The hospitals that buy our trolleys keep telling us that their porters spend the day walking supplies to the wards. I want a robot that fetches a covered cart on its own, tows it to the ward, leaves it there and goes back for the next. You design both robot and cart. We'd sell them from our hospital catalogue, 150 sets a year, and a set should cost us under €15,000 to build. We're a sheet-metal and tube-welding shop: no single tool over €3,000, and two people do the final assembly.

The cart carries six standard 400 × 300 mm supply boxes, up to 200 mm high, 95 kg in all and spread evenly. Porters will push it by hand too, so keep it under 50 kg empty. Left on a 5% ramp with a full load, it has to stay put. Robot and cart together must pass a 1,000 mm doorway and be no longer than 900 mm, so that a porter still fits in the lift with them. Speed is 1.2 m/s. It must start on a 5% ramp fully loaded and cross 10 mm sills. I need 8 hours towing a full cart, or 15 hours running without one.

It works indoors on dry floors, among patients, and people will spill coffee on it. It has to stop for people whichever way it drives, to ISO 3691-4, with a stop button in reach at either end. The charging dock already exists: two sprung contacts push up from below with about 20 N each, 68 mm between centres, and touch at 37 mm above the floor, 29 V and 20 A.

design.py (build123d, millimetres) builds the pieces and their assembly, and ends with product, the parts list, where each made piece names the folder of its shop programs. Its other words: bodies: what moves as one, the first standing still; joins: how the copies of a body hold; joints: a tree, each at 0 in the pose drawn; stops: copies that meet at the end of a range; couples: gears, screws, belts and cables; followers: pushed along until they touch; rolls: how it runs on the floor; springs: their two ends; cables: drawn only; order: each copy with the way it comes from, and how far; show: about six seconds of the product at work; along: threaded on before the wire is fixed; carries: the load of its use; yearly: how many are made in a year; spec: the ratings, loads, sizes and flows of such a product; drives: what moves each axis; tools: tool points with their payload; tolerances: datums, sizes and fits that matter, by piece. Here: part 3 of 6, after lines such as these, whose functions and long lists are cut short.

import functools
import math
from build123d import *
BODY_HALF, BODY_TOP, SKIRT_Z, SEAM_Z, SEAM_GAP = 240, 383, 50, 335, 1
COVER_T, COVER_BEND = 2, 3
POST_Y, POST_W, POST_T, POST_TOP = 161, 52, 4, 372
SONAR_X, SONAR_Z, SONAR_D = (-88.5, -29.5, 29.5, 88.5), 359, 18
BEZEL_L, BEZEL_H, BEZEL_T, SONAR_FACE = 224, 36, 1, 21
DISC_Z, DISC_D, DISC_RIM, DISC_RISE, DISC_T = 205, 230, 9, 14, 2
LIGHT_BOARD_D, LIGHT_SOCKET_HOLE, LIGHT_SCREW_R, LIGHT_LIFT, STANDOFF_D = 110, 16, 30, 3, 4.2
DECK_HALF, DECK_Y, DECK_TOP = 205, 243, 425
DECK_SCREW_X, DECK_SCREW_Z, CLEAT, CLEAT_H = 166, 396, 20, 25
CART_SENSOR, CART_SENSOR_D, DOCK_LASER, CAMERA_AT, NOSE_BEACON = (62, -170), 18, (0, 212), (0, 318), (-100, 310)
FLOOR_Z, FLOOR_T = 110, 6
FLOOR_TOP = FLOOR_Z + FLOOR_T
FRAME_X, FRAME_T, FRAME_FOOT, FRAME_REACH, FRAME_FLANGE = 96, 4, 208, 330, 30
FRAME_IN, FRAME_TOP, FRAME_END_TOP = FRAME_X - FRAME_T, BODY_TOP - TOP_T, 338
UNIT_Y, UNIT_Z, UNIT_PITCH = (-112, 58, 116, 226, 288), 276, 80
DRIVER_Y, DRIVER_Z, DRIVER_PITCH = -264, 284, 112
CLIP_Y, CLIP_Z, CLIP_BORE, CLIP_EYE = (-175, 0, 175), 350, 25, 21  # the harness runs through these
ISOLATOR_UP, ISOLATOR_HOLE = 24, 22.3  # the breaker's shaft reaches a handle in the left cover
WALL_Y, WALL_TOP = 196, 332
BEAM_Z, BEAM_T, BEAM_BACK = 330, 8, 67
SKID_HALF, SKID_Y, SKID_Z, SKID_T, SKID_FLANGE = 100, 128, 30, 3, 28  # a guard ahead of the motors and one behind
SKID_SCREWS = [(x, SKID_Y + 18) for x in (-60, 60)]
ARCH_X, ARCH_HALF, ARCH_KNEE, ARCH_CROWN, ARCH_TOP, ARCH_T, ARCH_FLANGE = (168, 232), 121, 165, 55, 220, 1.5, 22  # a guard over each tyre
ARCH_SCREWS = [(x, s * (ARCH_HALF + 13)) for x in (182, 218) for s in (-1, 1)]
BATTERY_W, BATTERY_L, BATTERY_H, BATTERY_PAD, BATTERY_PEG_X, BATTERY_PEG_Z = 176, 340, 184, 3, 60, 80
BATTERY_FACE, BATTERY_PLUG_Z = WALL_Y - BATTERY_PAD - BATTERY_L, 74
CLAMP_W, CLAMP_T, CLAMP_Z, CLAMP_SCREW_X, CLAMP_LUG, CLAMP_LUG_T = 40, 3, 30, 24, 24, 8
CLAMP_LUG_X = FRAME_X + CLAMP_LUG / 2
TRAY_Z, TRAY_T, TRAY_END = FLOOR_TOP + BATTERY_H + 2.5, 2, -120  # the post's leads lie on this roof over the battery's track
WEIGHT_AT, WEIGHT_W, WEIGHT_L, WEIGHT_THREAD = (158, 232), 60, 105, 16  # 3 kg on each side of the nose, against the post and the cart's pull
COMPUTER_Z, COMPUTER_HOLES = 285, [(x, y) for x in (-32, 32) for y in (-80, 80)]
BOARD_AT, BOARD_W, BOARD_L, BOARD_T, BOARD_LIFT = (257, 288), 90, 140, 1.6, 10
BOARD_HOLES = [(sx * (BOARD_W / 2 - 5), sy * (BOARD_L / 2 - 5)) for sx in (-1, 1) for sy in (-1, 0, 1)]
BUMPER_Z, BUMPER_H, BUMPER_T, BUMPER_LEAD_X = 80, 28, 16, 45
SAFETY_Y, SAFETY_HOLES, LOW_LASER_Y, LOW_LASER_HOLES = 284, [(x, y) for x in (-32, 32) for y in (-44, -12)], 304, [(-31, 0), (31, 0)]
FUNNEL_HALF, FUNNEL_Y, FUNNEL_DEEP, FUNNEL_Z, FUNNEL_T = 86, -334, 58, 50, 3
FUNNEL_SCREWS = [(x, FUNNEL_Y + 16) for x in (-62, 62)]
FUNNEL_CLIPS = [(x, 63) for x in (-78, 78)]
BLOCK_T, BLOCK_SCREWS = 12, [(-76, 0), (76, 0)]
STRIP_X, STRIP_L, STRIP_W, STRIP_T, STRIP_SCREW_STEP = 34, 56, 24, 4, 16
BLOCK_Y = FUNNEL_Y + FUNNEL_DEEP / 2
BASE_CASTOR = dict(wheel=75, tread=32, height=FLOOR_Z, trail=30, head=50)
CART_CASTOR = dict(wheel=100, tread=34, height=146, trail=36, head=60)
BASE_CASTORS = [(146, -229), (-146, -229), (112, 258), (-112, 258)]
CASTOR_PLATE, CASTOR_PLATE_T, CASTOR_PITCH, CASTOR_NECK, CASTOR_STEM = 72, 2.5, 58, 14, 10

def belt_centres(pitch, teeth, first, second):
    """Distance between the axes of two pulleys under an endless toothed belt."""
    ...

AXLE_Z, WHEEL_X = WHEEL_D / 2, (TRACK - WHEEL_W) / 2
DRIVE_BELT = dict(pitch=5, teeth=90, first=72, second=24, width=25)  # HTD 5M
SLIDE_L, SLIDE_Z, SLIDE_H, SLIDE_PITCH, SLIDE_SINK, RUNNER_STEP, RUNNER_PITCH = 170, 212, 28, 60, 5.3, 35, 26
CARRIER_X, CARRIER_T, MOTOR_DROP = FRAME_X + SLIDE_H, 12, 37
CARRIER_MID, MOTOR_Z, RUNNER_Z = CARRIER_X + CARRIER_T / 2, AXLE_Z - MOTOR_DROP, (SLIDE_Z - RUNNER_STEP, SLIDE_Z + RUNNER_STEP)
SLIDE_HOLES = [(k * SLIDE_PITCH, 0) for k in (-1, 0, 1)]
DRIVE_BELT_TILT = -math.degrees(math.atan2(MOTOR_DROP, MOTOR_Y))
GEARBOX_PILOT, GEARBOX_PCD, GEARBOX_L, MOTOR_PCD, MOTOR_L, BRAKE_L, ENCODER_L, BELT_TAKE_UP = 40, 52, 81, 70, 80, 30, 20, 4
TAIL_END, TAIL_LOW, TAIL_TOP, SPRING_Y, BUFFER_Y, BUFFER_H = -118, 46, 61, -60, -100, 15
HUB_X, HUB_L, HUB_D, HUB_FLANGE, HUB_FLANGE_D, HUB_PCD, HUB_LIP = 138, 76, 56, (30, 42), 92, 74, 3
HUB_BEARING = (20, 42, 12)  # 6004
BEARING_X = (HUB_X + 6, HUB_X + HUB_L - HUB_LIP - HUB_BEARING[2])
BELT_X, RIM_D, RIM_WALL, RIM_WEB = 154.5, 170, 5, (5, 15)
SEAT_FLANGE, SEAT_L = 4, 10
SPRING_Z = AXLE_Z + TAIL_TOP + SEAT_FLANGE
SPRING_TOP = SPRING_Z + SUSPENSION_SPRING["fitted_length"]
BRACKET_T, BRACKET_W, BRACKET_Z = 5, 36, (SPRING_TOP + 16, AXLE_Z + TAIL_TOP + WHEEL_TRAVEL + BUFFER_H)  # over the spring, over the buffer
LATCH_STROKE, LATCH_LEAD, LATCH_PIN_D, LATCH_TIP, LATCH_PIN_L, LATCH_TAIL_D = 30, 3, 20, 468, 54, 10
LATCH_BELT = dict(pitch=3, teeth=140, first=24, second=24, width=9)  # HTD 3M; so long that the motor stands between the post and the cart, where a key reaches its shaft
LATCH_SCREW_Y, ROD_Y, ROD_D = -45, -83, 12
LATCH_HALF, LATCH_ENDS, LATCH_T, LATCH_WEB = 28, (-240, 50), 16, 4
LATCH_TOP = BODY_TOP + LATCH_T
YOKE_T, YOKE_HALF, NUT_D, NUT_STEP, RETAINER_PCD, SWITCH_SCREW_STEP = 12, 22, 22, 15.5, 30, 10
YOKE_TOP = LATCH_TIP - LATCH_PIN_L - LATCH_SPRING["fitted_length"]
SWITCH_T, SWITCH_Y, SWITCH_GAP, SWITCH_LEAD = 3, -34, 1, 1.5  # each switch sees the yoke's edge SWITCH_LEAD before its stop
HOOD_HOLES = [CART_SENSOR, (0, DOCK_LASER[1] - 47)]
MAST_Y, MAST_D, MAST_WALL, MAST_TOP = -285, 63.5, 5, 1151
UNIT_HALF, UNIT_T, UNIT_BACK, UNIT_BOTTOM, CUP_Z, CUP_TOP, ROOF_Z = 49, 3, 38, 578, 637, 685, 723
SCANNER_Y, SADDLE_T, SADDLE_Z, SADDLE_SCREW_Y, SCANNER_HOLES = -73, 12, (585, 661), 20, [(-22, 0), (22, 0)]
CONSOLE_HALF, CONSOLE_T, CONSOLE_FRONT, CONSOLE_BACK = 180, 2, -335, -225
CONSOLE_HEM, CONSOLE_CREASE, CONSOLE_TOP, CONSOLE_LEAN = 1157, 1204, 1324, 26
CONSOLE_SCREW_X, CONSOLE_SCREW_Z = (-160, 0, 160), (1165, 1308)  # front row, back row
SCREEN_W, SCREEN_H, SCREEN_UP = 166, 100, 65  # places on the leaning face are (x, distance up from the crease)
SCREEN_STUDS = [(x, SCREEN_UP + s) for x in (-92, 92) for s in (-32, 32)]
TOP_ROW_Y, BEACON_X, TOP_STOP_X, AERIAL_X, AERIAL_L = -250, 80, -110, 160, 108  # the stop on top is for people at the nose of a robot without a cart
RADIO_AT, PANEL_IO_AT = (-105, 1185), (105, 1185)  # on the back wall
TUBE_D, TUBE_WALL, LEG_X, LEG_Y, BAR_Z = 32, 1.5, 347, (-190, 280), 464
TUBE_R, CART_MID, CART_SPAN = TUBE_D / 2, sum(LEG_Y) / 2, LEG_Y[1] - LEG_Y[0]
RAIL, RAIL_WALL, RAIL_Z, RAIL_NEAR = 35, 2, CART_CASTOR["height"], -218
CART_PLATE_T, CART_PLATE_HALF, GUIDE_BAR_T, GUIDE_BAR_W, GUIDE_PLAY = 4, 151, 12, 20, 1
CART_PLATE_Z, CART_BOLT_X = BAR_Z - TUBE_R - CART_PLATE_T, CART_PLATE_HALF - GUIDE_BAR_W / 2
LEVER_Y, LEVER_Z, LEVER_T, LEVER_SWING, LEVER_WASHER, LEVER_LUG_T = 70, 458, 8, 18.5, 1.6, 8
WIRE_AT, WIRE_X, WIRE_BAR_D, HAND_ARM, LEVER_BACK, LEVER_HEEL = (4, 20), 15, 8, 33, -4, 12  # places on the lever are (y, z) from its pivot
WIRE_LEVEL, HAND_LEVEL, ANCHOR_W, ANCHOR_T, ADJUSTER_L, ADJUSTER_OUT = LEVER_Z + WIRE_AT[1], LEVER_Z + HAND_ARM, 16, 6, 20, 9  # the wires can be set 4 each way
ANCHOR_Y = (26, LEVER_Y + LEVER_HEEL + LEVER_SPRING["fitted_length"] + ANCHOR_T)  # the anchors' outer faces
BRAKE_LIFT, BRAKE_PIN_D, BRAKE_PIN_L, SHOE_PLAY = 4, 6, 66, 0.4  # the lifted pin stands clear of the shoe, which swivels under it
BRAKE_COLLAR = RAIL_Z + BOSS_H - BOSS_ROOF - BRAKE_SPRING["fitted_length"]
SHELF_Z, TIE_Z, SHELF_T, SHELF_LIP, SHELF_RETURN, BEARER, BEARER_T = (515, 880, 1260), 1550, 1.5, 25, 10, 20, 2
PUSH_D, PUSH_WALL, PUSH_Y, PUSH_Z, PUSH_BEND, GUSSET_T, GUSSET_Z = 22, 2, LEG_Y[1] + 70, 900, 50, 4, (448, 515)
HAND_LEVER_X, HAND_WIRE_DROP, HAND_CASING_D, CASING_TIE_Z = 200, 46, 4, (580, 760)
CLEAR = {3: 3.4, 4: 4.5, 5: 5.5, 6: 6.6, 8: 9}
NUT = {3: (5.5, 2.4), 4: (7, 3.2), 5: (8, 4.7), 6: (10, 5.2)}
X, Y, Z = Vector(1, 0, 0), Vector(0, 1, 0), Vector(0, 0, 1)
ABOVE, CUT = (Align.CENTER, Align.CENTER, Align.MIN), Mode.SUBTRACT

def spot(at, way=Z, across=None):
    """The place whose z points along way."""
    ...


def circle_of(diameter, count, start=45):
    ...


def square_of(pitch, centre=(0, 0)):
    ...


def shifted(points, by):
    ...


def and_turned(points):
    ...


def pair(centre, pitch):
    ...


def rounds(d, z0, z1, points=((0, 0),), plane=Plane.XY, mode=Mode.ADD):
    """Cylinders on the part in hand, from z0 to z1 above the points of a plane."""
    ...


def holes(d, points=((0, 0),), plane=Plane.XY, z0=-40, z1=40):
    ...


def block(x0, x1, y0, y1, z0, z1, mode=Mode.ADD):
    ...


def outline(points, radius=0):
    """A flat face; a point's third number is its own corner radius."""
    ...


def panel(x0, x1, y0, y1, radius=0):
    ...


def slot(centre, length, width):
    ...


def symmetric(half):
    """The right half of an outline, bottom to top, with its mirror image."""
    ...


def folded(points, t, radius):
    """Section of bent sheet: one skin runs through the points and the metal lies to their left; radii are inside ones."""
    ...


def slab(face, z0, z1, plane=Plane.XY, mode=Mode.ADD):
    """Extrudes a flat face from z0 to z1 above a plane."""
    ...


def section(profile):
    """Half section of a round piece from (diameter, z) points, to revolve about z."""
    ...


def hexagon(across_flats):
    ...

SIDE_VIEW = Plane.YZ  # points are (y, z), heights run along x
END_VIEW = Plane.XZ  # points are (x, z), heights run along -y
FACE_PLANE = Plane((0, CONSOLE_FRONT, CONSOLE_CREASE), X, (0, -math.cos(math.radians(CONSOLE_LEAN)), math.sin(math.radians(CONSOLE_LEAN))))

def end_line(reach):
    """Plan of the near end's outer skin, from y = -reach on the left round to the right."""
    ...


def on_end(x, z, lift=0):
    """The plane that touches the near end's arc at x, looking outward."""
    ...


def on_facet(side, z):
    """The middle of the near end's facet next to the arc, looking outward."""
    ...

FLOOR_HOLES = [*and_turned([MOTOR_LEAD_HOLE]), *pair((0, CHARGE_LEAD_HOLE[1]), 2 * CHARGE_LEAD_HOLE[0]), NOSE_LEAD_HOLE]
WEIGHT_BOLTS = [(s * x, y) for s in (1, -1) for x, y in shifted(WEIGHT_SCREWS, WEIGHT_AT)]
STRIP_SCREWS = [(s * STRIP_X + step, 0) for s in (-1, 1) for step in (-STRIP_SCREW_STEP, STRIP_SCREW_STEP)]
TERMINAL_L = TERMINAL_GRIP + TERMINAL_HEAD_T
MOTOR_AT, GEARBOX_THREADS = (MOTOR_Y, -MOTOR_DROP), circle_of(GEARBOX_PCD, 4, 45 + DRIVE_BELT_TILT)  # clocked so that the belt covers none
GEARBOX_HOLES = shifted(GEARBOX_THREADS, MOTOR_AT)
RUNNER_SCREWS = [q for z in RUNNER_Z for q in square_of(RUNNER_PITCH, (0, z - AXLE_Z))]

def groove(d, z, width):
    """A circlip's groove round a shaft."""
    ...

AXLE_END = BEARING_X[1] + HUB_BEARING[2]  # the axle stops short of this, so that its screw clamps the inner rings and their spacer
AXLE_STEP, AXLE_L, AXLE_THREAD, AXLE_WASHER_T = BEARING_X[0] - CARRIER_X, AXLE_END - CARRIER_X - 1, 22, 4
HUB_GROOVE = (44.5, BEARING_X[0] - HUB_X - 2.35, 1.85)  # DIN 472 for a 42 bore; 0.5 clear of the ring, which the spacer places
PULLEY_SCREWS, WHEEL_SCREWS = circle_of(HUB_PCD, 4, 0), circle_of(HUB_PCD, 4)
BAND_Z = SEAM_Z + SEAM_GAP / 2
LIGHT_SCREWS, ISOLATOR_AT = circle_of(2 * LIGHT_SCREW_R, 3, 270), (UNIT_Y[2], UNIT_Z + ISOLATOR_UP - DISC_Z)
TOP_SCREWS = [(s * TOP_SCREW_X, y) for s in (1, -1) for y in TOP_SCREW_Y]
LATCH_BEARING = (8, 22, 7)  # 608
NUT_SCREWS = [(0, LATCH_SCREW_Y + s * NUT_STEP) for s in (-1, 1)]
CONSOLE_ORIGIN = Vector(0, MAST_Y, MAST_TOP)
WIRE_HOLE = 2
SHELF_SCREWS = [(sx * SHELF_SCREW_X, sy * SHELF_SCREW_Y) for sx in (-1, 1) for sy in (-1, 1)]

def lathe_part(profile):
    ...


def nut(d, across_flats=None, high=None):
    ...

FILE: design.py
# ======== Castors: the head seats at z = 0 and the wheel trails to -y
KING_PIN = 16


def castor_fork(wheel, tread, height, trail, head, top, crown):
    axle, half = wheel / 2 - height, tread / 2 + 2
    with BuildPart() as fork:
        revolve(section([(KING_PIN + 0.2, top), (head - 8, top), (head, top - crown / 2, 4), (head, top - crown), (KING_PIN + 0.2, top - crown)]), Axis.Z)
        leg = outline([(0.3 * head, top - crown + 1), (-0.33 * head, top - crown + 1), (-trail - 14, axle + 6, 20), (-trail - 10, axle - 11, 7), (-trail + 9, axle - 11, 9)])
        for x in (-half - 2.5, half):
            slab(leg, x, x + 2.5, SIDE_VIEW)
        rounds(8, -half, half, [(-trail, axle)], SIDE_VIEW)
        for x in (-half - 6.5, half + 2.5):
            slab(Pos(-trail, axle) * hexagon(12), x, x + 4, SIDE_VIEW)
    return fork.part


def castor_wheel(wheel, tread, **rest):
    """Drawn about its own axle."""
    hub, half = tread / 2 + 1.8, tread / 2
    side = [(8.1, hub), (18, hub), (18, half - 6), (0.74 * wheel, half - 6), (0.74 * wheel, half), (wheel, half, 0.3 * tread)]
    return lathe_part([*side, *[(q[0], -q[1], *q[2:]) for q in reversed(side)]])


BASE_CROWN, CART_CROWN = (-9, 10), (-CASTOR_NECK - 0.2, 16)  # top and height of the fork's crown


def king_pin(top, crown):
    rounds(KING_PIN, top - crown - 0.2, top + 0.2)
    rounds(KING_PIN + 6, top - crown - 2.2, top - crown - 0.2)


def make_base_castor_plate():
    with BuildPart() as head:
        slab(panel(-CASTOR_PLATE / 2, CASTOR_PLATE / 2, -CASTOR_PLATE / 2, CASTOR_PLATE / 2, 6), -CASTOR_PLATE_T, 0)
        holes(CLEAR[6], square_of(CASTOR_PITCH))
        rounds(BASE_CASTOR["head"], BASE_CROWN[0] + 0.2, -CASTOR_PLATE_T)
        king_pin(*BASE_CROWN)
    return head.part


def cart_castor_stem(hollow):
    with BuildPart() as head:
        rounds(12, 0, CASTOR_STEM)
        rounds(36, -5, 0)
        slab(hexagon(22), 2 - CASTOR_NECK, -5)
        rounds(40, -CASTOR_NECK, 2 - CASTOR_NECK)
        king_pin(*CART_CROWN)
        if hollow:
            holes(BRAKE_PIN_D + 0.2)
    return head.part


# The near castors brake: the pin presses a hinged shoe on the tread with 68 N. The shoe's face runs through its hinge, so it doesn't grip itself,
# and each wheel slips at about 41 N. Both hold the loaded cart on a slope of 5%, and stay under the 95 N on the push bar that tip the empty one
SHOE_ARM, SHOE_LEAN, SHOE_GAP, SHOE_SWING, SHOE_T, SHOE_STUB = 14.5, 20, 5.2, 6.6, 2, 5  # it touches SHOE_LEAN past the wheel's top, after SHOE_GAP degrees
SHOE_FACE = complex(CART_CASTOR["wheel"] / 2, SHOE_ARM) * complex(math.sin(math.radians(SHOE_LEAN)), math.cos(math.radians(SHOE_LEAN)))
SHOE_HINGE = (SHOE_FACE.real - CART_CASTOR["trail"], SHOE_FACE.imag + CART_CASTOR["wheel"] / 2 - RAIL_Z)
SHOE_TOP, SHOE_END, SHOE_SPRING_Y, SHOE_SPRING_L = BRAKE_COLLAR - BRAKE_PIN_L - SHOE_PLAY - RAIL_Z, 15, 10, 12
SHOE_SEAT, FORK_INSIDE = SHOE_TOP - SHOE_T - SHOE_SPRING_L, CART_CASTOR["tread"] / 2 + 2


def make_brake_castor_fork():
    outside = FORK_INSIDE + 2.5
    with BuildPart() as fork:
        add(castor_fork(**CART_CASTOR, top=CART_CROWN[0], crown=CART_CROWN[1]))
        for x in (-outside, FORK_INSIDE):
            rounds(14, x, x + 2.5, [SHOE_HINGE], SIDE_VIEW)
            block(x, x + 2.5, -4, SHOE_END, SHOE_SEAT - SHOE_T, SHOE_TOP + SHOE_T)
        for z in (SHOE_SEAT - SHOE_T, SHOE_TOP):  # the spring's seat, and the shoe's stop
            block(-outside, outside, SHOE_SPRING_Y - 5, SHOE_END, z, z + SHOE_T)
        holes(SHOE_STUB + 0.1, [SHOE_HINGE], SIDE_VIEW)
    return fork.part


def make_brake_castor_shoe():
    (y, z), slope, low, outside = SHOE_HINGE, math.tan(math.radians(SHOE_LEAN - SHOE_GAP)), SHOE_TOP - SHOE_T, FORK_INSIDE - 0.2
    with BuildPart() as shoe:
        slab(folded([(y + 6, z - 6 * slope), (y + (z - low) / slope, low), (SHOE_END, low)], SHOE_T, SHOE_T), -outside, outside, SIDE_VIEW)
        for x in (-outside, outside - 1.5):
            slab(outline([(y - 5, z - 5, 4), (-4, low - 3, 2), (-4, SHOE_TOP + 1, 1), (y - 5, z + 5, 4)]), x, x + 1.5, SIDE_VIEW)
        for x in (-outside - 3, outside):
            rounds(SHOE_STUB, x, x + 3, [SHOE_HINGE], SIDE_VIEW)
    return shoe.part


# ======== Toothed belts and their pulleys
TOOTH = {5: (0.57, 1.17, 1.9, 1.6, 0.9), 3: (0.38, 0.85, 1.1, 0.95, 0.55)}  # land under the pitch line, back, depth, half width at root and tip


def belt_path(pitch, teeth, first, second, width):
    """Radii, centre distance, lean of the runs and their length; the first pulley is at the origin, the second on +x."""
    r1, r2, centres = first * pitch / math.tau, second * pitch / math.tau, belt_centres(pitch, teeth, first, second)
    lean = math.asin((r1 - r2) / centres)
    return r1, r2, centres, lean, centres * math.cos(lean)


def on_belt(belt, s, h):
    """The point s along the loop, clockwise from the top of the first pulley, and h outside the pitch line."""
    r1, r2, centres, lean, run = belt_path(**belt)
    wrap = r2 * (math.pi - 2 * lean)
    if s < run:
        return (r1 + h) * math.sin(lean) + s * math.cos(lean), (r1 + h) * math.cos(lean) - s * math.sin(lean)
    if s < run + wrap:
        t = math.pi / 2 - lean - (s - run) / r2
        return centres + (r2 + h) * math.cos(t), (r2 + h) * math.sin(t)
    if (s := s - run - wrap) < run:
        return centres + (r2 + h) * math.sin(lean) - s * math.cos(lean), -(r2 + h) * math.cos(lean) - s * math.sin(lean)
    t = lean - math.pi / 2 - (s - run) / r1
    return (r1 + h) * math.cos(t), (r1 + h) * math.sin(t)


def toothed_belt(belt):
    land, back, depth, root, tip = TOOTH[belt["pitch"]]
    r1, r2, centres, lean, run = belt_path(**belt)
    tooth = [(-root, -land + 0.05), (-tip, -land - depth), (tip, -land - depth), (root, -land + 0.05)]
    top1, top2 = on_belt(belt, 0, back), on_belt(belt, run, back)
    with BuildPart() as loop:
        with BuildSketch():
            with BuildLine():
                Line(top1, top2)
                ThreePointArc(top2, (centres + r2 + back, 0), (top2[0], -top2[1]))
                Line((top2[0], -top2[1]), (top1[0], -top1[1]))
                ThreePointArc((top1[0], -top1[1]), (-r1 - back, 0), top1)
            make_face()
            add(outline([on_belt(belt, (k + 0.5) * belt["pitch"] + u, h) for k in range(belt["teeth"]) for u, h in tooth]), mode=CUT)
        extrude(amount=belt["width"] / 2, both=True)
    return loop.part


def pulley_teeth(belt, which, tilt=0):
    """The toothed outline of the first or second pulley, clocked to the belt."""
    land, back, depth, root, tip = TOOTH[belt["pitch"]]
    r1, r2, centres, lean, run = belt_path(**belt)
    k = belt["teeth"] - 2 if which == "first" else int(run / belt["pitch"]) + 2
    x, y = on_belt(belt, (k + 0.5) * belt["pitch"], 0)
    start, r = math.atan2(y, x - centres * (which == "second")) + math.radians(tilt), (r1 if which == "first" else r2)
    gap = [(-root - 0.15, land), (-tip - 0.15, land + depth + 0.2), (tip + 0.15, land + depth + 0.2), (root + 0.15, land)]
    return outline([((r - h) * math.cos(a), (r - h) * math.sin(a)) for k in range(belt[which]) for u, h in gap for a in [start + (k * belt["pitch"] + u) / r]])


PULLEY_FACE, PULLEY_SINK, SHAFT_D, SHAFT_L, SHAFT_KEY = DRIVE_BELT["width"] + 2, 10, 14, 40, 5
SHAFT_SHOULDER, SHAFT_WASHER, SHAFT_THREAD = 4, SHAFT_L + 0.5, 13  # from the gearbox's flange
SHAFT_WASHER_D, SHAFT_WASHER_T = 18, 2  # ISO 7094 M5, which bridges the pulley's bore


def make_wheel_pulley():
    with BuildPart() as pulley:
        slab(pulley_teeth(DRIVE_BELT, "first", DRIVE_BELT_TILT), -PULLEY_FACE / 2, PULLEY_FACE / 2)
        holes(HUB_D)
        holes(CLEAR[6], PULLEY_SCREWS)
        holes(96, z1=PULLEY_SINK - PULLEY_FACE / 2)
    return pulley.part


def make_gearbox_pulley():
    """Keyed, and held against the shaft's shoulder by a screw in its end, so that it goes on with the belt already round it."""
    flange = CARRIER_X - BELT_X
    with BuildPart() as pulley:
        slab(pulley_teeth(DRIVE_BELT, "second", DRIVE_BELT_TILT), -PULLEY_FACE / 2, PULLEY_FACE / 2)
        for z in (-PULLEY_FACE / 2 - 1.5, PULLEY_FACE / 2):
            rounds(42, z, z + 1.5)
        rounds(28, flange + SHAFT_SHOULDER, 0)
        holes(SHAFT_D)
        holes(22, z0=flange + SHAFT_WASHER)
        block(0, SHAFT_D / 2 + 2.3, -SHAFT_KEY / 2, SHAFT_KEY / 2, -30, 20, CUT)
    return pulley.part


LATCH_PULLEY_HUB, LATCH_PULLEY_FACE, LATCH_PULLEY_FLANGE = 7.5, 10.3, 1.2

def latch_pulley(which):
    """Its hub's end lies on z = 0; its set screw bears on the shaft's flat."""
    teeth = LATCH_PULLEY_HUB + LATCH_PULLEY_FLANGE
    with BuildPart() as pulley:
        rounds(16, 0, LATCH_PULLEY_HUB)
        slab(pulley_teeth(LATCH_BELT, which, -90), teeth, teeth + LATCH_PULLEY_FACE)
        for z in (LATCH_PULLEY_HUB, teeth + LATCH_PULLEY_FACE):
            rounds(26, z, z + LATCH_PULLEY_FLANGE)
        holes(8)
        holes(4, [(0, LATCH_PULLEY_HUB / 2)], SIDE_VIEW, 0, 9)
    return pulley.part


# ======== Sockets of the bought units: where each plug ends and which way it looks, in the unit's coordinates
def on_lid(z, **places):
    return {name: ((x, y, z), Z) for name, (x, y) in places.items()}


MOTOR_END = -MOTOR_L - BRAKE_L - ENCODER_L
SOCKETS = {
    "Drive encoder": {"power": ((8, -8, MOTOR_END - 8), -Z), "encoder": ((8, 8, MOTOR_END - 8), -Z), "brake": ((-8, 0, MOTOR_END - 8), -Z)},
    "Servo driver": {"motor": ((-58, 12, 22), -X), "encoder": ((-58, -12, 22), -X), **on_lid(38, power=(-34, 16), bus=(-34, -16), safety=(-14, 0))},
    "Main breaker": on_lid(48, battery=(-22, -14), contactor=(-22, 14), relay=(2, -16), brakes=(-2, 2)),
    "Drive contactor": on_lid(48, supply=(-22, 16), right=(8, -16), left=(2, 14), coil=(24, 2)),
    "Power relay": on_lid(36, supply=(-6, 16), board=(8, 0), converter=(-22, -4), key=(24, 16), on=(24, 0), off=(24, -16), computer=(-6, -18)),
    "Brake relay": on_lid(36, supply=(-4, -16), coil=(24, 0), button=(24, -16), right=(-22, 14), left=(24, 16)),
    "Converter": on_lid(36, supply=(-22, 10), out=(18, 14)),
    "Speaker": on_lid(38, sound=(28, 22)),
    "Safety relay": on_lid(48, stop=(24, 18), reset=(24, 6), rear=(8, 18), right=(8, 4), coil=(24, -6), brakes=(24, -18), left=(8, -10), supply=(-8, -18), scanner=(-24, -18), bumper=(-24, -2),
                           right_stop=(-8, 18), left_stop=(-24, 18), beacon=(-8, 0)),
    "Gyroscope": on_lid(26, bus=(16, 0)),
    "Computer": on_lid(58, supply=(28, -58), screen=(28, -42), rear=(28, -26), radio=(10, -50), left=(-8, -58), safety=(-28, -50), low=(-28, -20),
                       dock=(28, -6), camera=(10, 0), gyro=(28, 26), speaker=(28, 42), right=(28, 58), board=(6, 50), shutdown=(-8, -34), battery=(-28, 10)),
    "Battery": {name: ((x, -24, BATTERY_PLUG_Z), -Y) for name, x in (("plus", -70), ("power", -42), ("data", 42), ("minus", 70))},
    "Safety scanner": {"data": ((-59, -36, 30), -X), "stop": ((59, -36, 30), X)},
    "Depth camera": {"data": ((0, 0, 0), -Z)},
    "Low laser": {"data": ((0, -33, 16), -Y)},
    "Docking laser": {"data": ((0, -28, 14), -Y)},
    "Rear scanner": {"data": ((0, -8, 0), -Z)},
    "Touch screen": {"data": ((0, -36, -30), -Z)},
    "Radio": {"data": ((42, 0, 14), X), "left": ((-20, 28, 11), Y), "right": ((20, 28, 11), Y)},
    "Panel module": {"bus": ((-42, 0, 14), -X), **{k: ((11 * k - 24, 28, 11), Y) for k in range(6)}},
}


def plugs(unit, d=9):
    for tip, way in SOCKETS[unit].values():
        rounds(d, -9, 0, plane=Plane(tip, z_dir=way))


def boxed_unit(unit, length, width, high, pitch=UNIT_PITCH, hole=CLEAR[4], ribs=0):
    """A closed unit on a base with two ears along x."""
    with BuildPart() as case:
        slab(panel(-pitch / 2 - 6, pitch / 2 + 6, -width / 2, width / 2, 3), 0, 3)
        slab(panel(-length / 2, length / 2, -width / 2, width / 2, 2), 3, high)
        holes(hole, pair((0, 0), pitch))
        for k in range(ribs):
            y = (k - (ribs - 1) / 2) * width / (ribs + 1)
            block(-length / 2, length / 2, y - 1, y + 1, high - 2, high, CUT)
        plugs(unit, 6 if unit == "Panel module" else 9)
    return case.part


def make_speaker():
    with BuildPart() as case:
        add(boxed_unit("Speaker", 68, 56, 30))
        add(Solid.make_cone(6, 22, 8, Plane((-4, 0, 22))), mode=CUT)
    return case.part


def make_computer():
    with BuildPart() as case:
        slab(panel(-40, 40, -86, 86, 3), 0, 3)
        slab(panel(-40, 40, -70, 70, 2), 3, 50)
        for z in range(10, 46, 7):
            for x in (-40, 36):
                block(x, x + 4, -70, 70, z, z + 3, CUT)
        holes(CLEAR[4], COMPUTER_HOLES)
        plugs("Computer")
    return case.part


def make_battery():
    """Its origin is under the middle of its near face."""
    with BuildPart() as pack:
        slab(panel(-BATTERY_W / 2, BATTERY_W / 2, 0, BATTERY_H, 8), -BATTERY_L, 0, END_VIEW)
        for d, high in ((20, BATTERY_PAD), (10, BATTERY_PAD + 8)):
            rounds(d, -BATTERY_L - high, -BATTERY_L, pair((0, BATTERY_PEG_Z), 2 * BATTERY_PEG_X), END_VIEW)
        slab(folded([(-45, 0), (-45, -30), (45, -30), (45, 0)], 4, 6), 128, 148)  # handle
        for x in (-82, 30):
            block(x, x + 52, -16, 0, BATTERY_PLUG_Z - 12, BATTERY_PLUG_Z + 12)
        plugs("Battery", 11)
        holes(5, pair((0, CLAMP_Z), 2 * CLAMP_SCREW_X), END_VIEW, -12, 0)
    return pack.part


def make_safety_scanner():
    with BuildPart() as scanner:
        slab(outline(symmetric([(51, -52, 6), (51, 52, 40)])), 0, 64)
        add(Solid.make_cone(40, 47, 32, Plane((0, 0, 64))))
        rounds(98, 96, 116)
        holes(5, SAFETY_HOLES, z1=10)
        plugs("Safety scanner", 12)
    return scanner.part


LOW_LASER_BASE = 4


def make_low_laser():
    """Hangs upside down under the floor plate."""
    with BuildPart() as scanner:
        slab(panel(-37, 37, -25, 25, 4), 0, LOW_LASER_BASE)
        slab(panel(-25, 25, -25, 25, 4), LOW_LASER_BASE, 36)
        add(Solid.make_cone(22, 19, 32, Plane((0, 0, 36))))
        holes(CLEAR[4], LOW_LASER_HOLES)
        plugs("Low laser")
    return scanner.part


def make_docking_laser():
    with BuildPart() as laser:
        add(boxed_unit("Docking laser", 64, 40, 34))
        slab(slot((0, 0), 46, 12), 34, 38)
    return laser.part


def make_depth_camera():
    """Looks ahead and up from the nose, over the whole height of the cart."""
    with BuildPart() as camera:
        slab(panel(-UNIT_PITCH / 2 - 6, UNIT_PITCH / 2 + 6, -20, 22, 3), 0, 3)
        slab(outline([(-20, 3), (22, 3), (22, 8, 2), (2, 36, 2), (-20, 36, 2)]), -32, 32, SIDE_VIEW)
        holes(12, pair((0, 0), 40), Plane((0, 12, 22), X, (0, 28, 20)), -1, 1)  # its two lenses
        holes(CLEAR[4], pair((0, 0), UNIT_PITCH))
        holes(11, z1=1)
    return camera.part


def make_rear_scanner():
    high = ROOF_Z - CUP_Z - UNIT_T - 1
    with BuildPart() as scanner:
        slab(panel(-30, 30, -30, 30, 8), 0, 44)
        revolve(section([(0, 44), (45, 44), (39, high, 3), (0, high)]), Axis.Z)
        holes(3, SCANNER_HOLES, z1=8)
        holes(11, [SOCKETS["Rear scanner"]["data"][0][:2]], z1=1)
    return scanner.part


def make_bumper():
    """A switching edge on the nose."""
    line = end_line(0)[2:-2]
    with BuildPart() as edge:
        slab(folded([(*q[:2], (q[2] if len(q) > 2 else COVER_BEND) + COVER_T) for q in reversed(line)], BUMPER_T, 0), 0, BUMPER_H)
    return edge.part


# ======== Servo motor and planetary gearbox: z runs along the shaft from each one's flange
SUN_SCREW = (11, -68)


def make_gearbox_housing():
    with BuildPart() as housing:
        rounds(GEARBOX_PILOT, 0, 3)
        rounds(60, -47, 0)
        slab(panel(-30, 30, -30, 30, 6), -GEARBOX_L, -47)
        for d, z0, z1 in ((17.1, -10, 3), (42.2, -30.4, -10), (12.1, -50, -30), (38, -GEARBOX_L, -49.8), (50, -GEARBOX_L, 3.5 - GEARBOX_L)):
            holes(d, z0=z0, z1=z1)
        holes(8, [SUN_SCREW], END_VIEW, 0, 30)
        holes(5, GEARBOX_THREADS, z0=-9)
        holes(5, circle_of(MOTOR_PCD, 4), z0=-GEARBOX_L, z1=12 - GEARBOX_L)
    return housing.part


def make_gearbox_carrier():
    with BuildPart() as carrier:
        revolve(section([(0, -30), (42, -30), (42, -10.1), (17, -10.1), (17, SHAFT_SHOULDER), (SHAFT_D, SHAFT_SHOULDER), (SHAFT_D, SHAFT_L - 0.5), (SHAFT_D - 1, SHAFT_L), (0, SHAFT_L)]), Axis.Z)
        block(0, SHAFT_D / 2 + 2, -SHAFT_KEY / 2, SHAFT_KEY / 2, 13, SHAFT_L - 2)
        holes(5, z0=SHAFT_L - SHAFT_THREAD, z1=SHAFT_L)
    return carrier.part


def make_gearbox_sun():
    """Its slit hub clamps the motor's shaft."""
    with BuildPart() as sun:
        revolve(section([(0, -30.2), (12, -30.2), (12, -50), (34, -50), (34, -76), (SHAFT_D, -76), (SHAFT_D, -51), (0, -51)]), Axis.Z)
        block(0, 17, -0.75, 0.75, -76, -52, CUT)
        for d, z0, z1 in ((4, -17, 0), (CLEAR[4], 0, 4), (7.5, 4, 17)):
            holes(d, [SUN_SCREW], END_VIEW, z0, z1)
    return sun.part


def make_motor_stator():
    with BuildPart() as motor:
        rounds(50, 0, 3)
        slab(panel(-30, 30, -30, 30, 6), -MOTOR_L, 0)
        holes(17, circle_of(MOTOR_PCD + 5, 4), z0=-MOTOR_L, z1=-7)
        holes(CLEAR[5], circle_of(MOTOR_PCD, 4))
        holes(SHAFT_D + 0.1, z0=-10)
        holes(33, z0=8 - MOTOR_L, z1=-10)
        holes(8.1, z0=-MOTOR_L)
    return motor.part


def make_motor_rotor():
    return lathe_part([(0, 30), (SHAFT_D, 30), (SHAFT_D, -10.1), (32, -10.1), (32, 8.1 - MOTOR_L), (8, 8.1 - MOTOR_L), (8, MOTOR_END + 5), (0, MOTOR_END + 5)])


def make_motor_brake():
    return lathe_part([(56, -MOTOR_L), (56, -MOTOR_L - BRAKE_L), (9, -MOTOR_L - BRAKE_L), (9, -MOTOR_L - 5.2), (42, -MOTOR_L - 5.2), (42, -MOTOR_L)])


def make_motor_encoder():
    with BuildPart() as encoder:
        rounds(50, MOTOR_END, MOTOR_END + ENCODER_L)
        holes(9, z0=MOTOR_END + 4, z1=0)
        plugs("Drive encoder", 11)
    return encoder.part


# ======== Latch drive
LATCH_MOTOR_L = 90


def make_latch_motor():
    with BuildPart() as motor:
        revolve(section([(8.1, 2.5), (22, 2.5), (22, 0), (36, 0), (36, -33), (35.6, -33), (35.6, -LATCH_MOTOR_L, 1), (0, -LATCH_MOTOR_L), (0, -7), (8.1, -7)]), Axis.Z)
        holes(3, circle_of(28, 4), z0=-7)
        block(-22, -17, -6, 6, 4 - LATCH_MOTOR_L, 14 - LATCH_MOTOR_L)
    return motor.part


def make_latch_motor_shaft():
    """Without power, ten turns of a 4 mm key in its end lower the pin; the key goes in through the plug in the deck, between the post and the cart."""
    with BuildPart() as shaft:
        rounds(8, -7, 25)
        block(3, 5, -5, 5, 5, 14, CUT)
        slab(hexagon(4), 19, 25, mode=CUT)
    return shaft.part


SCREW_SHOULDER, LEAD_NUT_L = LATCH_TOP - 2 * LATCH_BEARING[2], BODY_TOP - YOKE_TOP
SCREW_GROOVE = (7.6, 2 * LATCH_BEARING[2], 0.9)  # DIN 471 for an 8 shaft


def make_lead_screw():
    """Tr12 x 3 with a journal; its origin is on the shoulder."""
    with BuildPart() as spindle:
        rounds(12, YOKE_TOP - YOKE_T - LATCH_STROKE - 2 - SCREW_SHOULDER, 0)
        rounds(8, 0, 35)
        groove(*SCREW_GROOVE)
        block(3, 5, -5, 5, 16, 35, CUT)
    return spindle.part


def make_lead_nut():
    with BuildPart() as part:
        revolve(section([(12.1, -YOKE_T), (NUT_D, -YOKE_T), (NUT_D, 0), (40, 0), (40, 5), (NUT_D, 5), (NUT_D, LEAD_NUT_L), (12.1, LEAD_NUT_L)]), Axis.Z)
        holes(CLEAR[4], shifted(NUT_SCREWS, (0, -LATCH_SCREW_Y)))
    return part.part


# ======== Parts that sit in a panel's hole: the panel's outer face is z = 0
PANEL_NUTS = {6: (0.75, 9, 2), 8: (1, 12, 3), 10: (1, 13, 3), 16: (1, 19, 3), 18: (1, 22, 4), 22: (1.5, 27, 5)}  # pitch, across flats, height


def panel_part(d, deep, head):
    return lathe_part([(0, -deep), (d - 2, -deep), (d, 1 - deep), (d, 0), *head])


def panel_nut(d):
    return nut(d, *PANEL_NUTS[d][1:])


BUTTON_DEEP, STOP_DEEP, SONAR_DEEP, SWITCH_DEEP = 24, 44, 28, LATCH_HALF + SWITCH_T - YOKE_HALF - SWITCH_GAP


def make_sonar_head():
    with BuildPart() as head:
        add(panel_part(SONAR_D, SONAR_DEEP, [(0, 0)]))
        slab(panel(-SONAR_FACE / 2, SONAR_FACE / 2, -SONAR_FACE / 2, SONAR_FACE / 2, 7), 0, 1.5)
        holes(16, z0=0.8)
    return head.part


def make_isolator_handle():
    with BuildPart() as handle:
        add(panel_part(22, 18, [(36, 0), (36, 3, 1), (0, 3)]))
        slab(slot((0, 0), 8, 32), 3, 9)
        block(-3.1, 3.1, -3.1, 3.1, -18, -6, CUT)
    return handle.part


def make_button():
    return panel_part(16, BUTTON_DEEP, [(19, 0), (19, 2), (17, 3.5), (13, 3.5), (13, 6, 1), (0, 6)])


def make_key_switch():
    with BuildPart() as switch:
        add(panel_part(16, BUTTON_DEEP, [(20, 0), (20, 5, 1), (13, 5), (13, 7), (0, 7)]))
        block(-4, 4, -1, 1, 2, 7, CUT)
    return switch.part


def make_stop_button():
    return panel_part(22, STOP_DEEP, [(28, 0), (28, 9), (20, 9), (20, 16), (30, 16), (30, 27, 4), (14, 30), (0, 30)])


def make_beacon():
    return panel_part(16, 14, [(42, 0), (42, 8), (46, 8), (46, 30, 12), (22, 34), (0, 34)])


def make_aerial():
    return panel_part(6, 10, [(11, 0), (11, 24), (9, 26), (7.5, AERIAL_L, 3), (0, AERIAL_L)])


def make_touch_screen():
    with BuildPart() as screen:
        slab(panel(-86, 86, -56, 56, 3), -22, 0)
        for x, y in shifted(SCREEN_STUDS, (0, -SCREEN_UP)):
            slab(panel(x - 7, x + 7, y - 6, y + 6, 2), -3, 0)
            holes(CLEAR[3], [(x, y)])
        block(-77, 77, -44, 44, -1, 0, CUT)
        plugs("Touch screen", 12)
    return screen.part


def make_screen_glass():
    with BuildPart() as glass:
        block(-77, 77, -44, 44, -1, 0)
    return glass.part


# The hand release is a cycle brake lever: the brakes are off only while it is squeezed. Its origin is on the push bar's axis
BLADE_PIVOT, BLADE_TIP, BLADE_TIP_D, PERCH_SCREWS = (-14, -22), (-120, -67), 10, [(0, -16), (0, 16)]
BLADE_REACH = complex(BLADE_PIVOT[0] - BLADE_TIP[0], BLADE_PIVOT[1] - BLADE_TIP[1])
BLADE_SWING = math.degrees(math.atan2(BLADE_REACH.imag, BLADE_REACH.real) + math.asin((-BLADE_PIVOT[1] - (PUSH_D + BLADE_TIP_D) / 2) / abs(BLADE_REACH)))


def make_release_lever():
    with BuildPart() as perch:
        slab(panel(-10, 10, -22, 22, 4), -16, -0.5)
        slab(outline([(10, -16), (-22, -16), (-22, -28, 5), (0, -28), (0, -54), (10, -54)]), -8, 8, END_VIEW)
        block(-30, 0, -3.2, 3.2, -30, -16, CUT)
        rounds(5, -4, 4, [BLADE_PIVOT], END_VIEW)
        rounds(7.5, 10, 28, [(0, -HAND_WIRE_DROP)], SIDE_VIEW)  # the casing's adjuster
        holes(WIRE_HOLE, [(0, -HAND_WIRE_DROP)], SIDE_VIEW)
        holes(PUSH_D, plane=SIDE_VIEW)
        holes(5, PERCH_SCREWS)
    return perch.part


def make_release_cap():
    with BuildPart() as cap:
        slab(panel(-10, 10, -22, 22, 4), 0.5, 15)
        holes(PUSH_D, plane=SIDE_VIEW)
        holes(CLEAR[5], PERCH_SCREWS)
    return cap.part


def make_release_blade():
    x, z = BLADE_TIP
    with BuildPart() as blade:
        slab(outline([(-9, -17, 4), (-9, -30), (0, -40), (0, -53, 2), (-24, -57, 10), (x, z - 3), (x, z + 3), (-30, -45, 10), (-19, -17, 4)]), -3, 3, END_VIEW)
        rounds(BLADE_TIP_D, -3, 3, [BLADE_TIP], END_VIEW)
        holes(5.1, [BLADE_PIVOT], END_VIEW)
        holes(5, [(BLADE_PIVOT[0], -HAND_WIRE_DROP)], END_VIEW)  # for the wire's nipple
        holes(WIRE_HOLE, [(0, -HAND_WIRE_DROP)], SIDE_VIEW, BLADE_PIVOT[0], 1)
    return blade.part


LUG_SHEET, LUG_REACH, LUG_H = 1, 10, 14


def make_ring_lug():
    """An upright crimp lug."""
    with BuildPart() as lug:
        slab(slot((LUG_REACH / 2, 0), LUG_REACH + 8, 8), 0, LUG_SHEET)
        rounds(6.5, LUG_SHEET, LUG_H, [(LUG_REACH, 0)])
        holes(4.3)
    return lug.part


def make_main_breaker():
    with BuildPart() as box:
        add(boxed_unit("Main breaker", 68, 56, 40))
        block(ISOLATOR_UP - 3, ISOLATOR_UP + 3, -3, 3, 40, BODY_HALF - FRAME_X - 8)  # the isolator's shaft
        for x in (12, 22):  # blade fuses
            block(x, x + 5, 10, 26, 40, 46)
    return box.part


def make_cable_adjuster(d, length):
    with BuildPart() as adjuster:
        rounds(d, -length, 0)
        slab(hexagon(8), 0, 5)
        rounds(7.5, 5, 18)
        holes(WIRE_HOLE)
    return adjuster.part


def make_tapping_screw():
    with BuildPart() as part:
        revolve(section([(0, -9.5), (0.8, -9.5), (4.2, -6.1), (4.2, 0), (8, 0), (8, 2), (5.2, 3.4), (0, 3.4)]), Axis.Z)
        block(-2, 2, -0.4, 0.4, 1.5, 4, CUT)
        block(-0.4, 0.4, -2, 2, 1.5, 4, CUT)
    return part.part


# ======== Where every copy stands
HALF_TURN = Rot(0, 0, 180)


def both(*places):
    """The right-hand places, then the same turned half round for the left."""
    return [turn * at for turn in (Location(), HALF_TURN) for at in places]


def level(points, z, way=Z):
    return [spot((x, y, z), way) for x, y in points]


def on_axle(x, points=((0, 0),), way=X):
    """Places in a plane of the drive unit; the points are (y, z) from the wheel's axis."""
    return both(*[spot((x, y, AXLE_Z + z), way) for y, z in points])


def on_plane(plane, points, z=0, flip=False):
    return [Location(plane) * Pos(x, y, z) * Rot(180 * flip, 0, 0) for x, y in points]


def on_frame(y, z=UNIT_Z):
    return spot((FRAME_X, y, z), X, Z)


def ears(place, pitch=UNIT_PITCH):
    return [place * Pos(x, y, 3) for x, y in pair((0, 0), pitch)]


def on_end_wall(points, y, way):
    return [spot((x, y, z), way) for x, z in points]


MAST = Pos(0, MAST_Y, 0)
CONSOLE = Pos(CONSOLE_ORIGIN)
CONSOLE_ROOF = Plane((0, TOP_ROW_Y, CONSOLE_TOP))
DISC = spot((BODY_HALF - COVER_T, 0, DISC_Z), X)
BLOCK = Pos(0, BLOCK_Y, FUNNEL_Z) * Rot(0, 180, 0)
CART_PLATE_TOP, CLOTH_Y = CART_PLATE_Z + CART_PLATE_T, (LEG_Y[0] - TUBE_R, LEG_Y[1] + TUBE_R)
LATCH_PULLEY_Z = LATCH_TOP + 1
DRIVERS, RAILS = both(spot((FRAME_X, DRIVER_Y, DRIVER_Z), X, -Y)), both(on_frame(0, SLIDE_Z))
SPEAKER, GYROSCOPE, SAFETY_RELAY = (on_frame(y) for y in UNIT_Y[:3])
BRAKE_RELAY, CONTACTOR, BREAKER, POWER_RELAY, CONVERTER = (HALF_TURN * on_frame(y) for y in UNIT_Y)
COMPUTER, BOARD_SEAT, CLIPS = spot((0, WALL_Y + FRAME_T, COMPUTER_Z), Y, Z), on_frame(*BOARD_AT), both(*[on_frame(y, CLIP_Z) for y in CLIP_Y])
ISOLATOR_SEAT = DISC * Pos(*ISOLATOR_AT, COVER_T)
TERMINALS, TERMINAL_Z = shifted(STRIP_SCREWS, (0, BLOCK_Y)), FUNNEL_Z - BLOCK_T + STRIP_T - 1
TERMINAL_TOPS = [Pos(x, y, TERMINAL_Z + TERMINAL_L + LUG_SHEET * (k in (1, 2))) for k, (x, y) in enumerate(TERMINALS)]  # the inner two carry the lugs
RADIO, PANEL_MODULE = (spot((x, CONSOLE_BACK - CONSOLE_T, z), -Y) for x, z in (RADIO_AT, PANEL_IO_AT))
SCREEN = Location(FACE_PLANE) * Pos(0, SCREEN_UP, -CONSOLE_T)
MOTORS, GEARBOXES = on_axle(CARRIER_X - GEARBOX_L, [MOTOR_AT]), on_axle(CARRIER_X, [MOTOR_AT])
CLEATS = [(sx * DECK_SCREW_X, sy * (DECK_Y - COVER_T - CLEAT / 2)) for sy in (-1, 1) for sx in (-1, 1)]
CONSOLE_ROWS = [[(x, z) for x in CONSOLE_SCREW_X] for z in CONSOLE_SCREW_Z]
BEARER_Z = (*[z - SHELF_T for z in SHELF_Z], TIE_Z)
SHELF_BOLTS = [(x, y + CART_MID, z) for z in SHELF_Z for x, y in SHELF_SCREWS]
RELEASE = Pos(HAND_LEVER_X, PUSH_Y, PUSH_Z)
NOSE_STOPS, CLAMP_LUGS = [HALF_TURN * Location(on_facet(side, SONAR_Z)) for side in (-1, 1)], pair((0, FLOOR_TOP + CLAMP_Z), 2 * CLAMP_LUG_X)
SWITCH_X = LATCH_HALF + SWITCH_T
LEVER = spot((-LEVER_T / 2, LEVER_Y, LEVER_Z), X)
ANCHOR_HOLES = [*on_end_wall([(WIRE_X, WIRE_LEVEL), (-WIRE_X, WIRE_LEVEL)], ANCHOR_Y[0], -Y), spot((0, ANCHOR_Y[1], HAND_LEVEL), Y)]


def castor_wheels(points, wheel, trail, **rest):
    return [spot((x, y - trail, wheel / 2), X) for x, y in points]


AT = {
    # chassis
    "Floor plate": [Pos(0, 0, FLOOR_Z)],
    "Side frame": both(Pos(FRAME_X, 0, 0)),
    "Bulkhead": [spot((0, WALL_Y + FRAME_T, 0), -Y)],
    "Mast beam": [MAST * Pos(0, 0, BEAM_Z)],
    "Harness tray": [Pos(0, 0, TRAY_Z)],
    "Clamp lug": on_end_wall(CLAMP_LUGS, -FRAME_FOOT, -Y),
    "Cover post": both(*[spot((BODY_HALF - COVER_T - POST_T, y, FLOOR_Z), X) for y in (-POST_Y, POST_Y)]),
    "Spring bracket": both(*[Pos(FRAME_X, y, z) for y, z in zip((SPRING_Y, BUFFER_Y), BRACKET_Z)]),
    "Frame nut": level(TOP_SCREWS, FRAME_TOP - FRAME_T, -Z),
    "Floor grommet": level(FLOOR_HOLES, FLOOR_Z, -Z),
    "Beam grommet": [spot((0, MAST_Y, BEAM_Z - BEAM_T), -Z)],
    "Base castor plate": level(BASE_CASTORS, FLOOR_Z),
    "Base castor fork": level(BASE_CASTORS, FLOOR_Z),
    "Base castor wheel": castor_wheels(BASE_CASTORS, **BASE_CASTOR),
    "Castor screw, thread lock": level([q for at in BASE_CASTORS for q in square_of(CASTOR_PITCH, at)], FLOOR_Z - CASTOR_PLATE_T, -Z),
    "Motor guard": both(Location()),
    "Motor guard screw, thread lock": level(and_turned(SKID_SCREWS), FLOOR_Z - SKID_T, -Z),
    "Wheel guard": both(Location()),
    "Wheel guard screw, thread lock": level(and_turned(ARCH_SCREWS), FLOOR_TOP + ARCH_T),
    "Counterweight": [Pos(s * WEIGHT_AT[0], WEIGHT_AT[1], FLOOR_TOP) * Rot(0, 0, 90 - 90 * s) for s in (1, -1)],
    "Counterweight screw, thread lock": level(WEIGHT_BOLTS, FLOOR_Z, -Z),
    # drive units
    "Slide rail": RAILS,
    "Rail screw, thread lock": [at * Pos(x, y, 15 - SLIDE_SINK) for at in RAILS for x, y in SLIDE_HOLES],
    "Slide runner": both(*[on_frame(0, z) for z in RUNNER_Z]),
    "Wheel carrier": on_axle(CARRIER_X),
    "Carrier screw, thread lock": on_axle(CARRIER_X + CARRIER_T, RUNNER_SCREWS),
    "Stub axle": on_axle(CARRIER_X),
    "Wheel hub": on_axle(HUB_X),
    "Hub bearing inner ring": both(*[spot((x, 0, AXLE_Z), X) for x in BEARING_X]),
    "Hub bearing outer ring": both(*[spot((x, 0, AXLE_Z), X) for x in BEARING_X]),
    "Bearing spacer": on_axle(BEARING_X[0] + HUB_BEARING[2]),
    "Hub circlip": on_axle(HUB_X + HUB_GROOVE[1] + 0.05),
    "Axle washer": on_axle(AXLE_END),
    "Axle screw, thread lock": on_axle(AXLE_END + AXLE_WASHER_T),
    "Hub cap": on_axle(HUB_X + HUB_L),
    "Wheel pulley": on_axle(BELT_X),
    "Pulley screw, thread lock": on_axle(BELT_X - PULLEY_FACE / 2 + PULLEY_SINK, PULLEY_SCREWS, -X),
    "Wheel rim": on_axle(WHEEL_X),
    "Tyre": on_axle(WHEEL_X),
    "Wheel screw, thread lock": on_axle(WHEEL_X + RIM_WEB[1], WHEEL_SCREWS),
    "Gearbox housing": GEARBOXES,
    "Gearbox carrier": GEARBOXES,
    "Gearbox sun": GEARBOXES,
    "Clamping hub screw": [at * spot((SUN_SCREW[0], -4, SUN_SCREW[1]), -Y) for at in GEARBOXES],
    "Gearbox screw, thread lock": on_axle(CARRIER_X + CARRIER_T, GEARBOX_HOLES),
    "Gearbox pulley": on_axle(BELT_X, [MOTOR_AT]),
    "Shaft washer": on_axle(CARRIER_X + SHAFT_WASHER, [MOTOR_AT]),
    "Shaft screw, thread lock": on_axle(CARRIER_X + SHAFT_WASHER + SHAFT_WASHER_T, [MOTOR_AT]),
    "Drive belt": [at * Rot(0, 0, DRIVE_BELT_TILT) for at in on_axle(BELT_X)],
    "Drive motor stator": MOTORS,
    "Drive motor rotor": MOTORS,
    "Drive brake": MOTORS,
    "Drive brake disc": MOTORS,
    "Drive encoder": MOTORS,
    "Motor screw, thread lock": on_axle(CARRIER_X - GEARBOX_L - 7, shifted(circle_of(MOTOR_PCD, 4), MOTOR_AT), -X),
    "Spring seat": both(spot((CARRIER_MID, SPRING_Y, SPRING_Z - SEAT_FLANGE)), spot((CARRIER_MID, SPRING_Y, SPRING_TOP + SEAT_FLANGE), -Z)),
    "Seat screw, thread lock": both(spot((CARRIER_MID, SPRING_Y, AXLE_Z + TAIL_LOW), -Z)),
    "Suspension spring": both(Pos(CARRIER_MID, SPRING_Y, SPRING_Z)),
    "Preload stud, thread lock": both(Pos(CARRIER_MID, SPRING_Y, SPRING_TOP + SEAT_FLANGE - SEAT_L + 40)),

    "Preload nut": both(*[Pos(CARRIER_MID, SPRING_Y, z) for z in (BRACKET_Z[0] - NUT[6][1], BRACKET_Z[0] + BRACKET_T)]),
    "Droop buffer": both(spot((CARRIER_MID, BUFFER_Y, FLOOR_TOP))),
    "Bump buffer": both(spot((CARRIER_MID, BUFFER_Y, BRACKET_Z[1]), -Z)),
    "Buffer nut": both(Pos(CARRIER_MID, BUFFER_Y, BRACKET_Z[1] + BRACKET_T)),
    # supply and controls
    "Battery": [Pos(0, BATTERY_FACE, FLOOR_TOP)],
    "Battery clamp": [Pos(0, BATTERY_FACE, FLOOR_TOP + CLAMP_Z)],
    "Clamp screw": on_end_wall(CLAMP_LUGS, -FRAME_FOOT - CLAMP_T, -Y) + on_end_wall(pair((0, FLOOR_TOP + CLAMP_Z), 2 * CLAMP_SCREW_X), BATTERY_FACE - CLAMP_T, -Y),
    "Charging bracket": [Pos(0, BLOCK_Y, FUNNEL_Z)],
    "Charging bracket screw": level(FUNNEL_SCREWS, FLOOR_Z - FUNNEL_T, -Z),
    "Charge lead clip": [spot((x, FUNNEL_Y + FUNNEL_T, z + CLIP_EYE), Y, Z) for x, z in FUNNEL_CLIPS],
    "Charge clip screw": on_end_wall(FUNNEL_CLIPS, FUNNEL_Y, -Y),
    "Charge clip nut": on_end_wall(FUNNEL_CLIPS, FUNNEL_Y + FUNNEL_T + 3, Y),
    "Charging block": [BLOCK],
    "Block nut": level(shifted(BLOCK_SCREWS, (0, BLOCK_Y)), FUNNEL_Z + FUNNEL_T),
    "Block screw, thread lock": [BLOCK * Pos(x, y, BLOCK_T) for x, y in BLOCK_SCREWS],
    "Charging strip": [BLOCK * Pos(x, 0, BLOCK_T - STRIP_T + 1) for x in (-STRIP_X, STRIP_X)],
    "Terminal post": level(TERMINALS, TERMINAL_Z),
    "Terminal screw": [BLOCK * Pos(x, y, BLOCK_T + 1) for x, y in STRIP_SCREWS],
    "Ring lug": level(TERMINALS[1:3], TERMINAL_Z + TERMINAL_L),
    "Terminal washer": TERMINAL_TOPS,
    "Lug nut": [at * Pos(0, 0, 0.9) for at in TERMINAL_TOPS],
    "Servo driver": DRIVERS,
    "Main breaker": [BREAKER],
    "Drive contactor": [CONTACTOR],
    "Power relay": [POWER_RELAY],
    "Brake relay": [BRAKE_RELAY],
    "Converter": [CONVERTER],
    "Speaker": [SPEAKER],
    "Computer": [COMPUTER],
    "Safety relay": [SAFETY_RELAY],
    "Gyroscope": [GYROSCOPE],
    "Unit screw, thread lock": [*[q for at in DRIVERS for q in ears(at, DRIVER_PITCH)], *[COMPUTER * Pos(x, y, 3) for x, y in COMPUTER_HOLES],
                                *[q for at in (GYROSCOPE, SAFETY_RELAY, BRAKE_RELAY, CONTACTOR, BREAKER, POWER_RELAY, CONVERTER) for q in ears(at)]],
    "Speaker screw, nylon patch": ears(SPEAKER),
    "Harness clip": CLIPS,
    "Clip screw, nylon patch": [at * Pos(-CLIP_EYE, 0, 3) for at in CLIPS],
    "Control board": [BOARD_SEAT * Pos(0, 0, BOARD_LIFT)],
    "Board standoff": [BOARD_SEAT * Pos(x, y, 0) for x, y in BOARD_HOLES],
    "Board screw": [BOARD_SEAT * Pos(x, y, BOARD_LIFT + BOARD_T) for x, y in BOARD_HOLES],
    "Safety scanner": [Pos(0, SAFETY_Y, FLOOR_TOP)],
    "Safety scanner screw": level(shifted(SAFETY_HOLES, (0, SAFETY_Y)), FLOOR_Z, -Z),
    "Low laser": [Pos(0, LOW_LASER_Y, FLOOR_Z) * Rot(0, 180, 0)],
    "Low laser screw": level(shifted(LOW_LASER_HOLES, (0, LOW_LASER_Y)), FLOOR_Z - LOW_LASER_BASE, -Z),
    # covers
    "Top plate": [Pos(0, 0, FRAME_TOP)],
    "Top screw": level(TOP_SCREWS, BODY_TOP),
    "Hood grommet": level(HOOD_HOLES, BODY_TOP),
    "Sonar band": [Pos(0, 0, BAND_Z)],
    "Nose band": [HALF_TURN * Pos(0, 0, BAND_Z)],
    "Sonar bezel": [Pos(0, 0, SONAR_Z)],
    "Sonar head": [Location(on_end(x, SONAR_Z, BEZEL_T)) for x in SONAR_X],
    "Sonar nut": [Location(on_end(x, SONAR_Z, -COVER_T - 0.15)) * Rot(180, 0, 0) for x in SONAR_X],
    "Nose legend ring": NOSE_STOPS,
    "Nose stop button": [at * Pos(0, 0, 1) for at in NOSE_STOPS],
    "Nose stop nut": [at * spot((0, 0, -COVER_T), -Z) for at in NOSE_STOPS],
    "Nose beacon": level([NOSE_BEACON], BODY_TOP),
    "Nose beacon nut": level([NOSE_BEACON], FRAME_TOP, -Z),
    "Battery door": [Pos(0, 0, SKIRT_Z)],
    "Nose cover": [HALF_TURN * Pos(0, 0, SKIRT_Z)],
    "Bumper cover": [HALF_TURN * Pos(0, 0, SKIRT_Z)],
    "Bumper": [HALF_TURN * Pos(0, 0, BUMPER_Z)],
    "Side cover": both(DISC),
    "Isolator handle": [HALF_TURN * ISOLATOR_SEAT],
    "Isolator nut": [HALF_TURN * ISOLATOR_SEAT * spot((0, 0, -COVER_T), -Z)],
    "Cover plug": [ISOLATOR_SEAT],
    "Light disc": both(DISC * Pos(0, 0, COVER_T)),
    "Light board": both(DISC * Pos(0, 0, COVER_T + LIGHT_LIFT)),
    "Light standoff": both(*[DISC * Pos(x, y, 0) for x, y in LIGHT_SCREWS]),
    "Light screw": both(*[DISC * Pos(x, y, COVER_T + LIGHT_LIFT + BOARD_T) for x, y in LIGHT_SCREWS]),
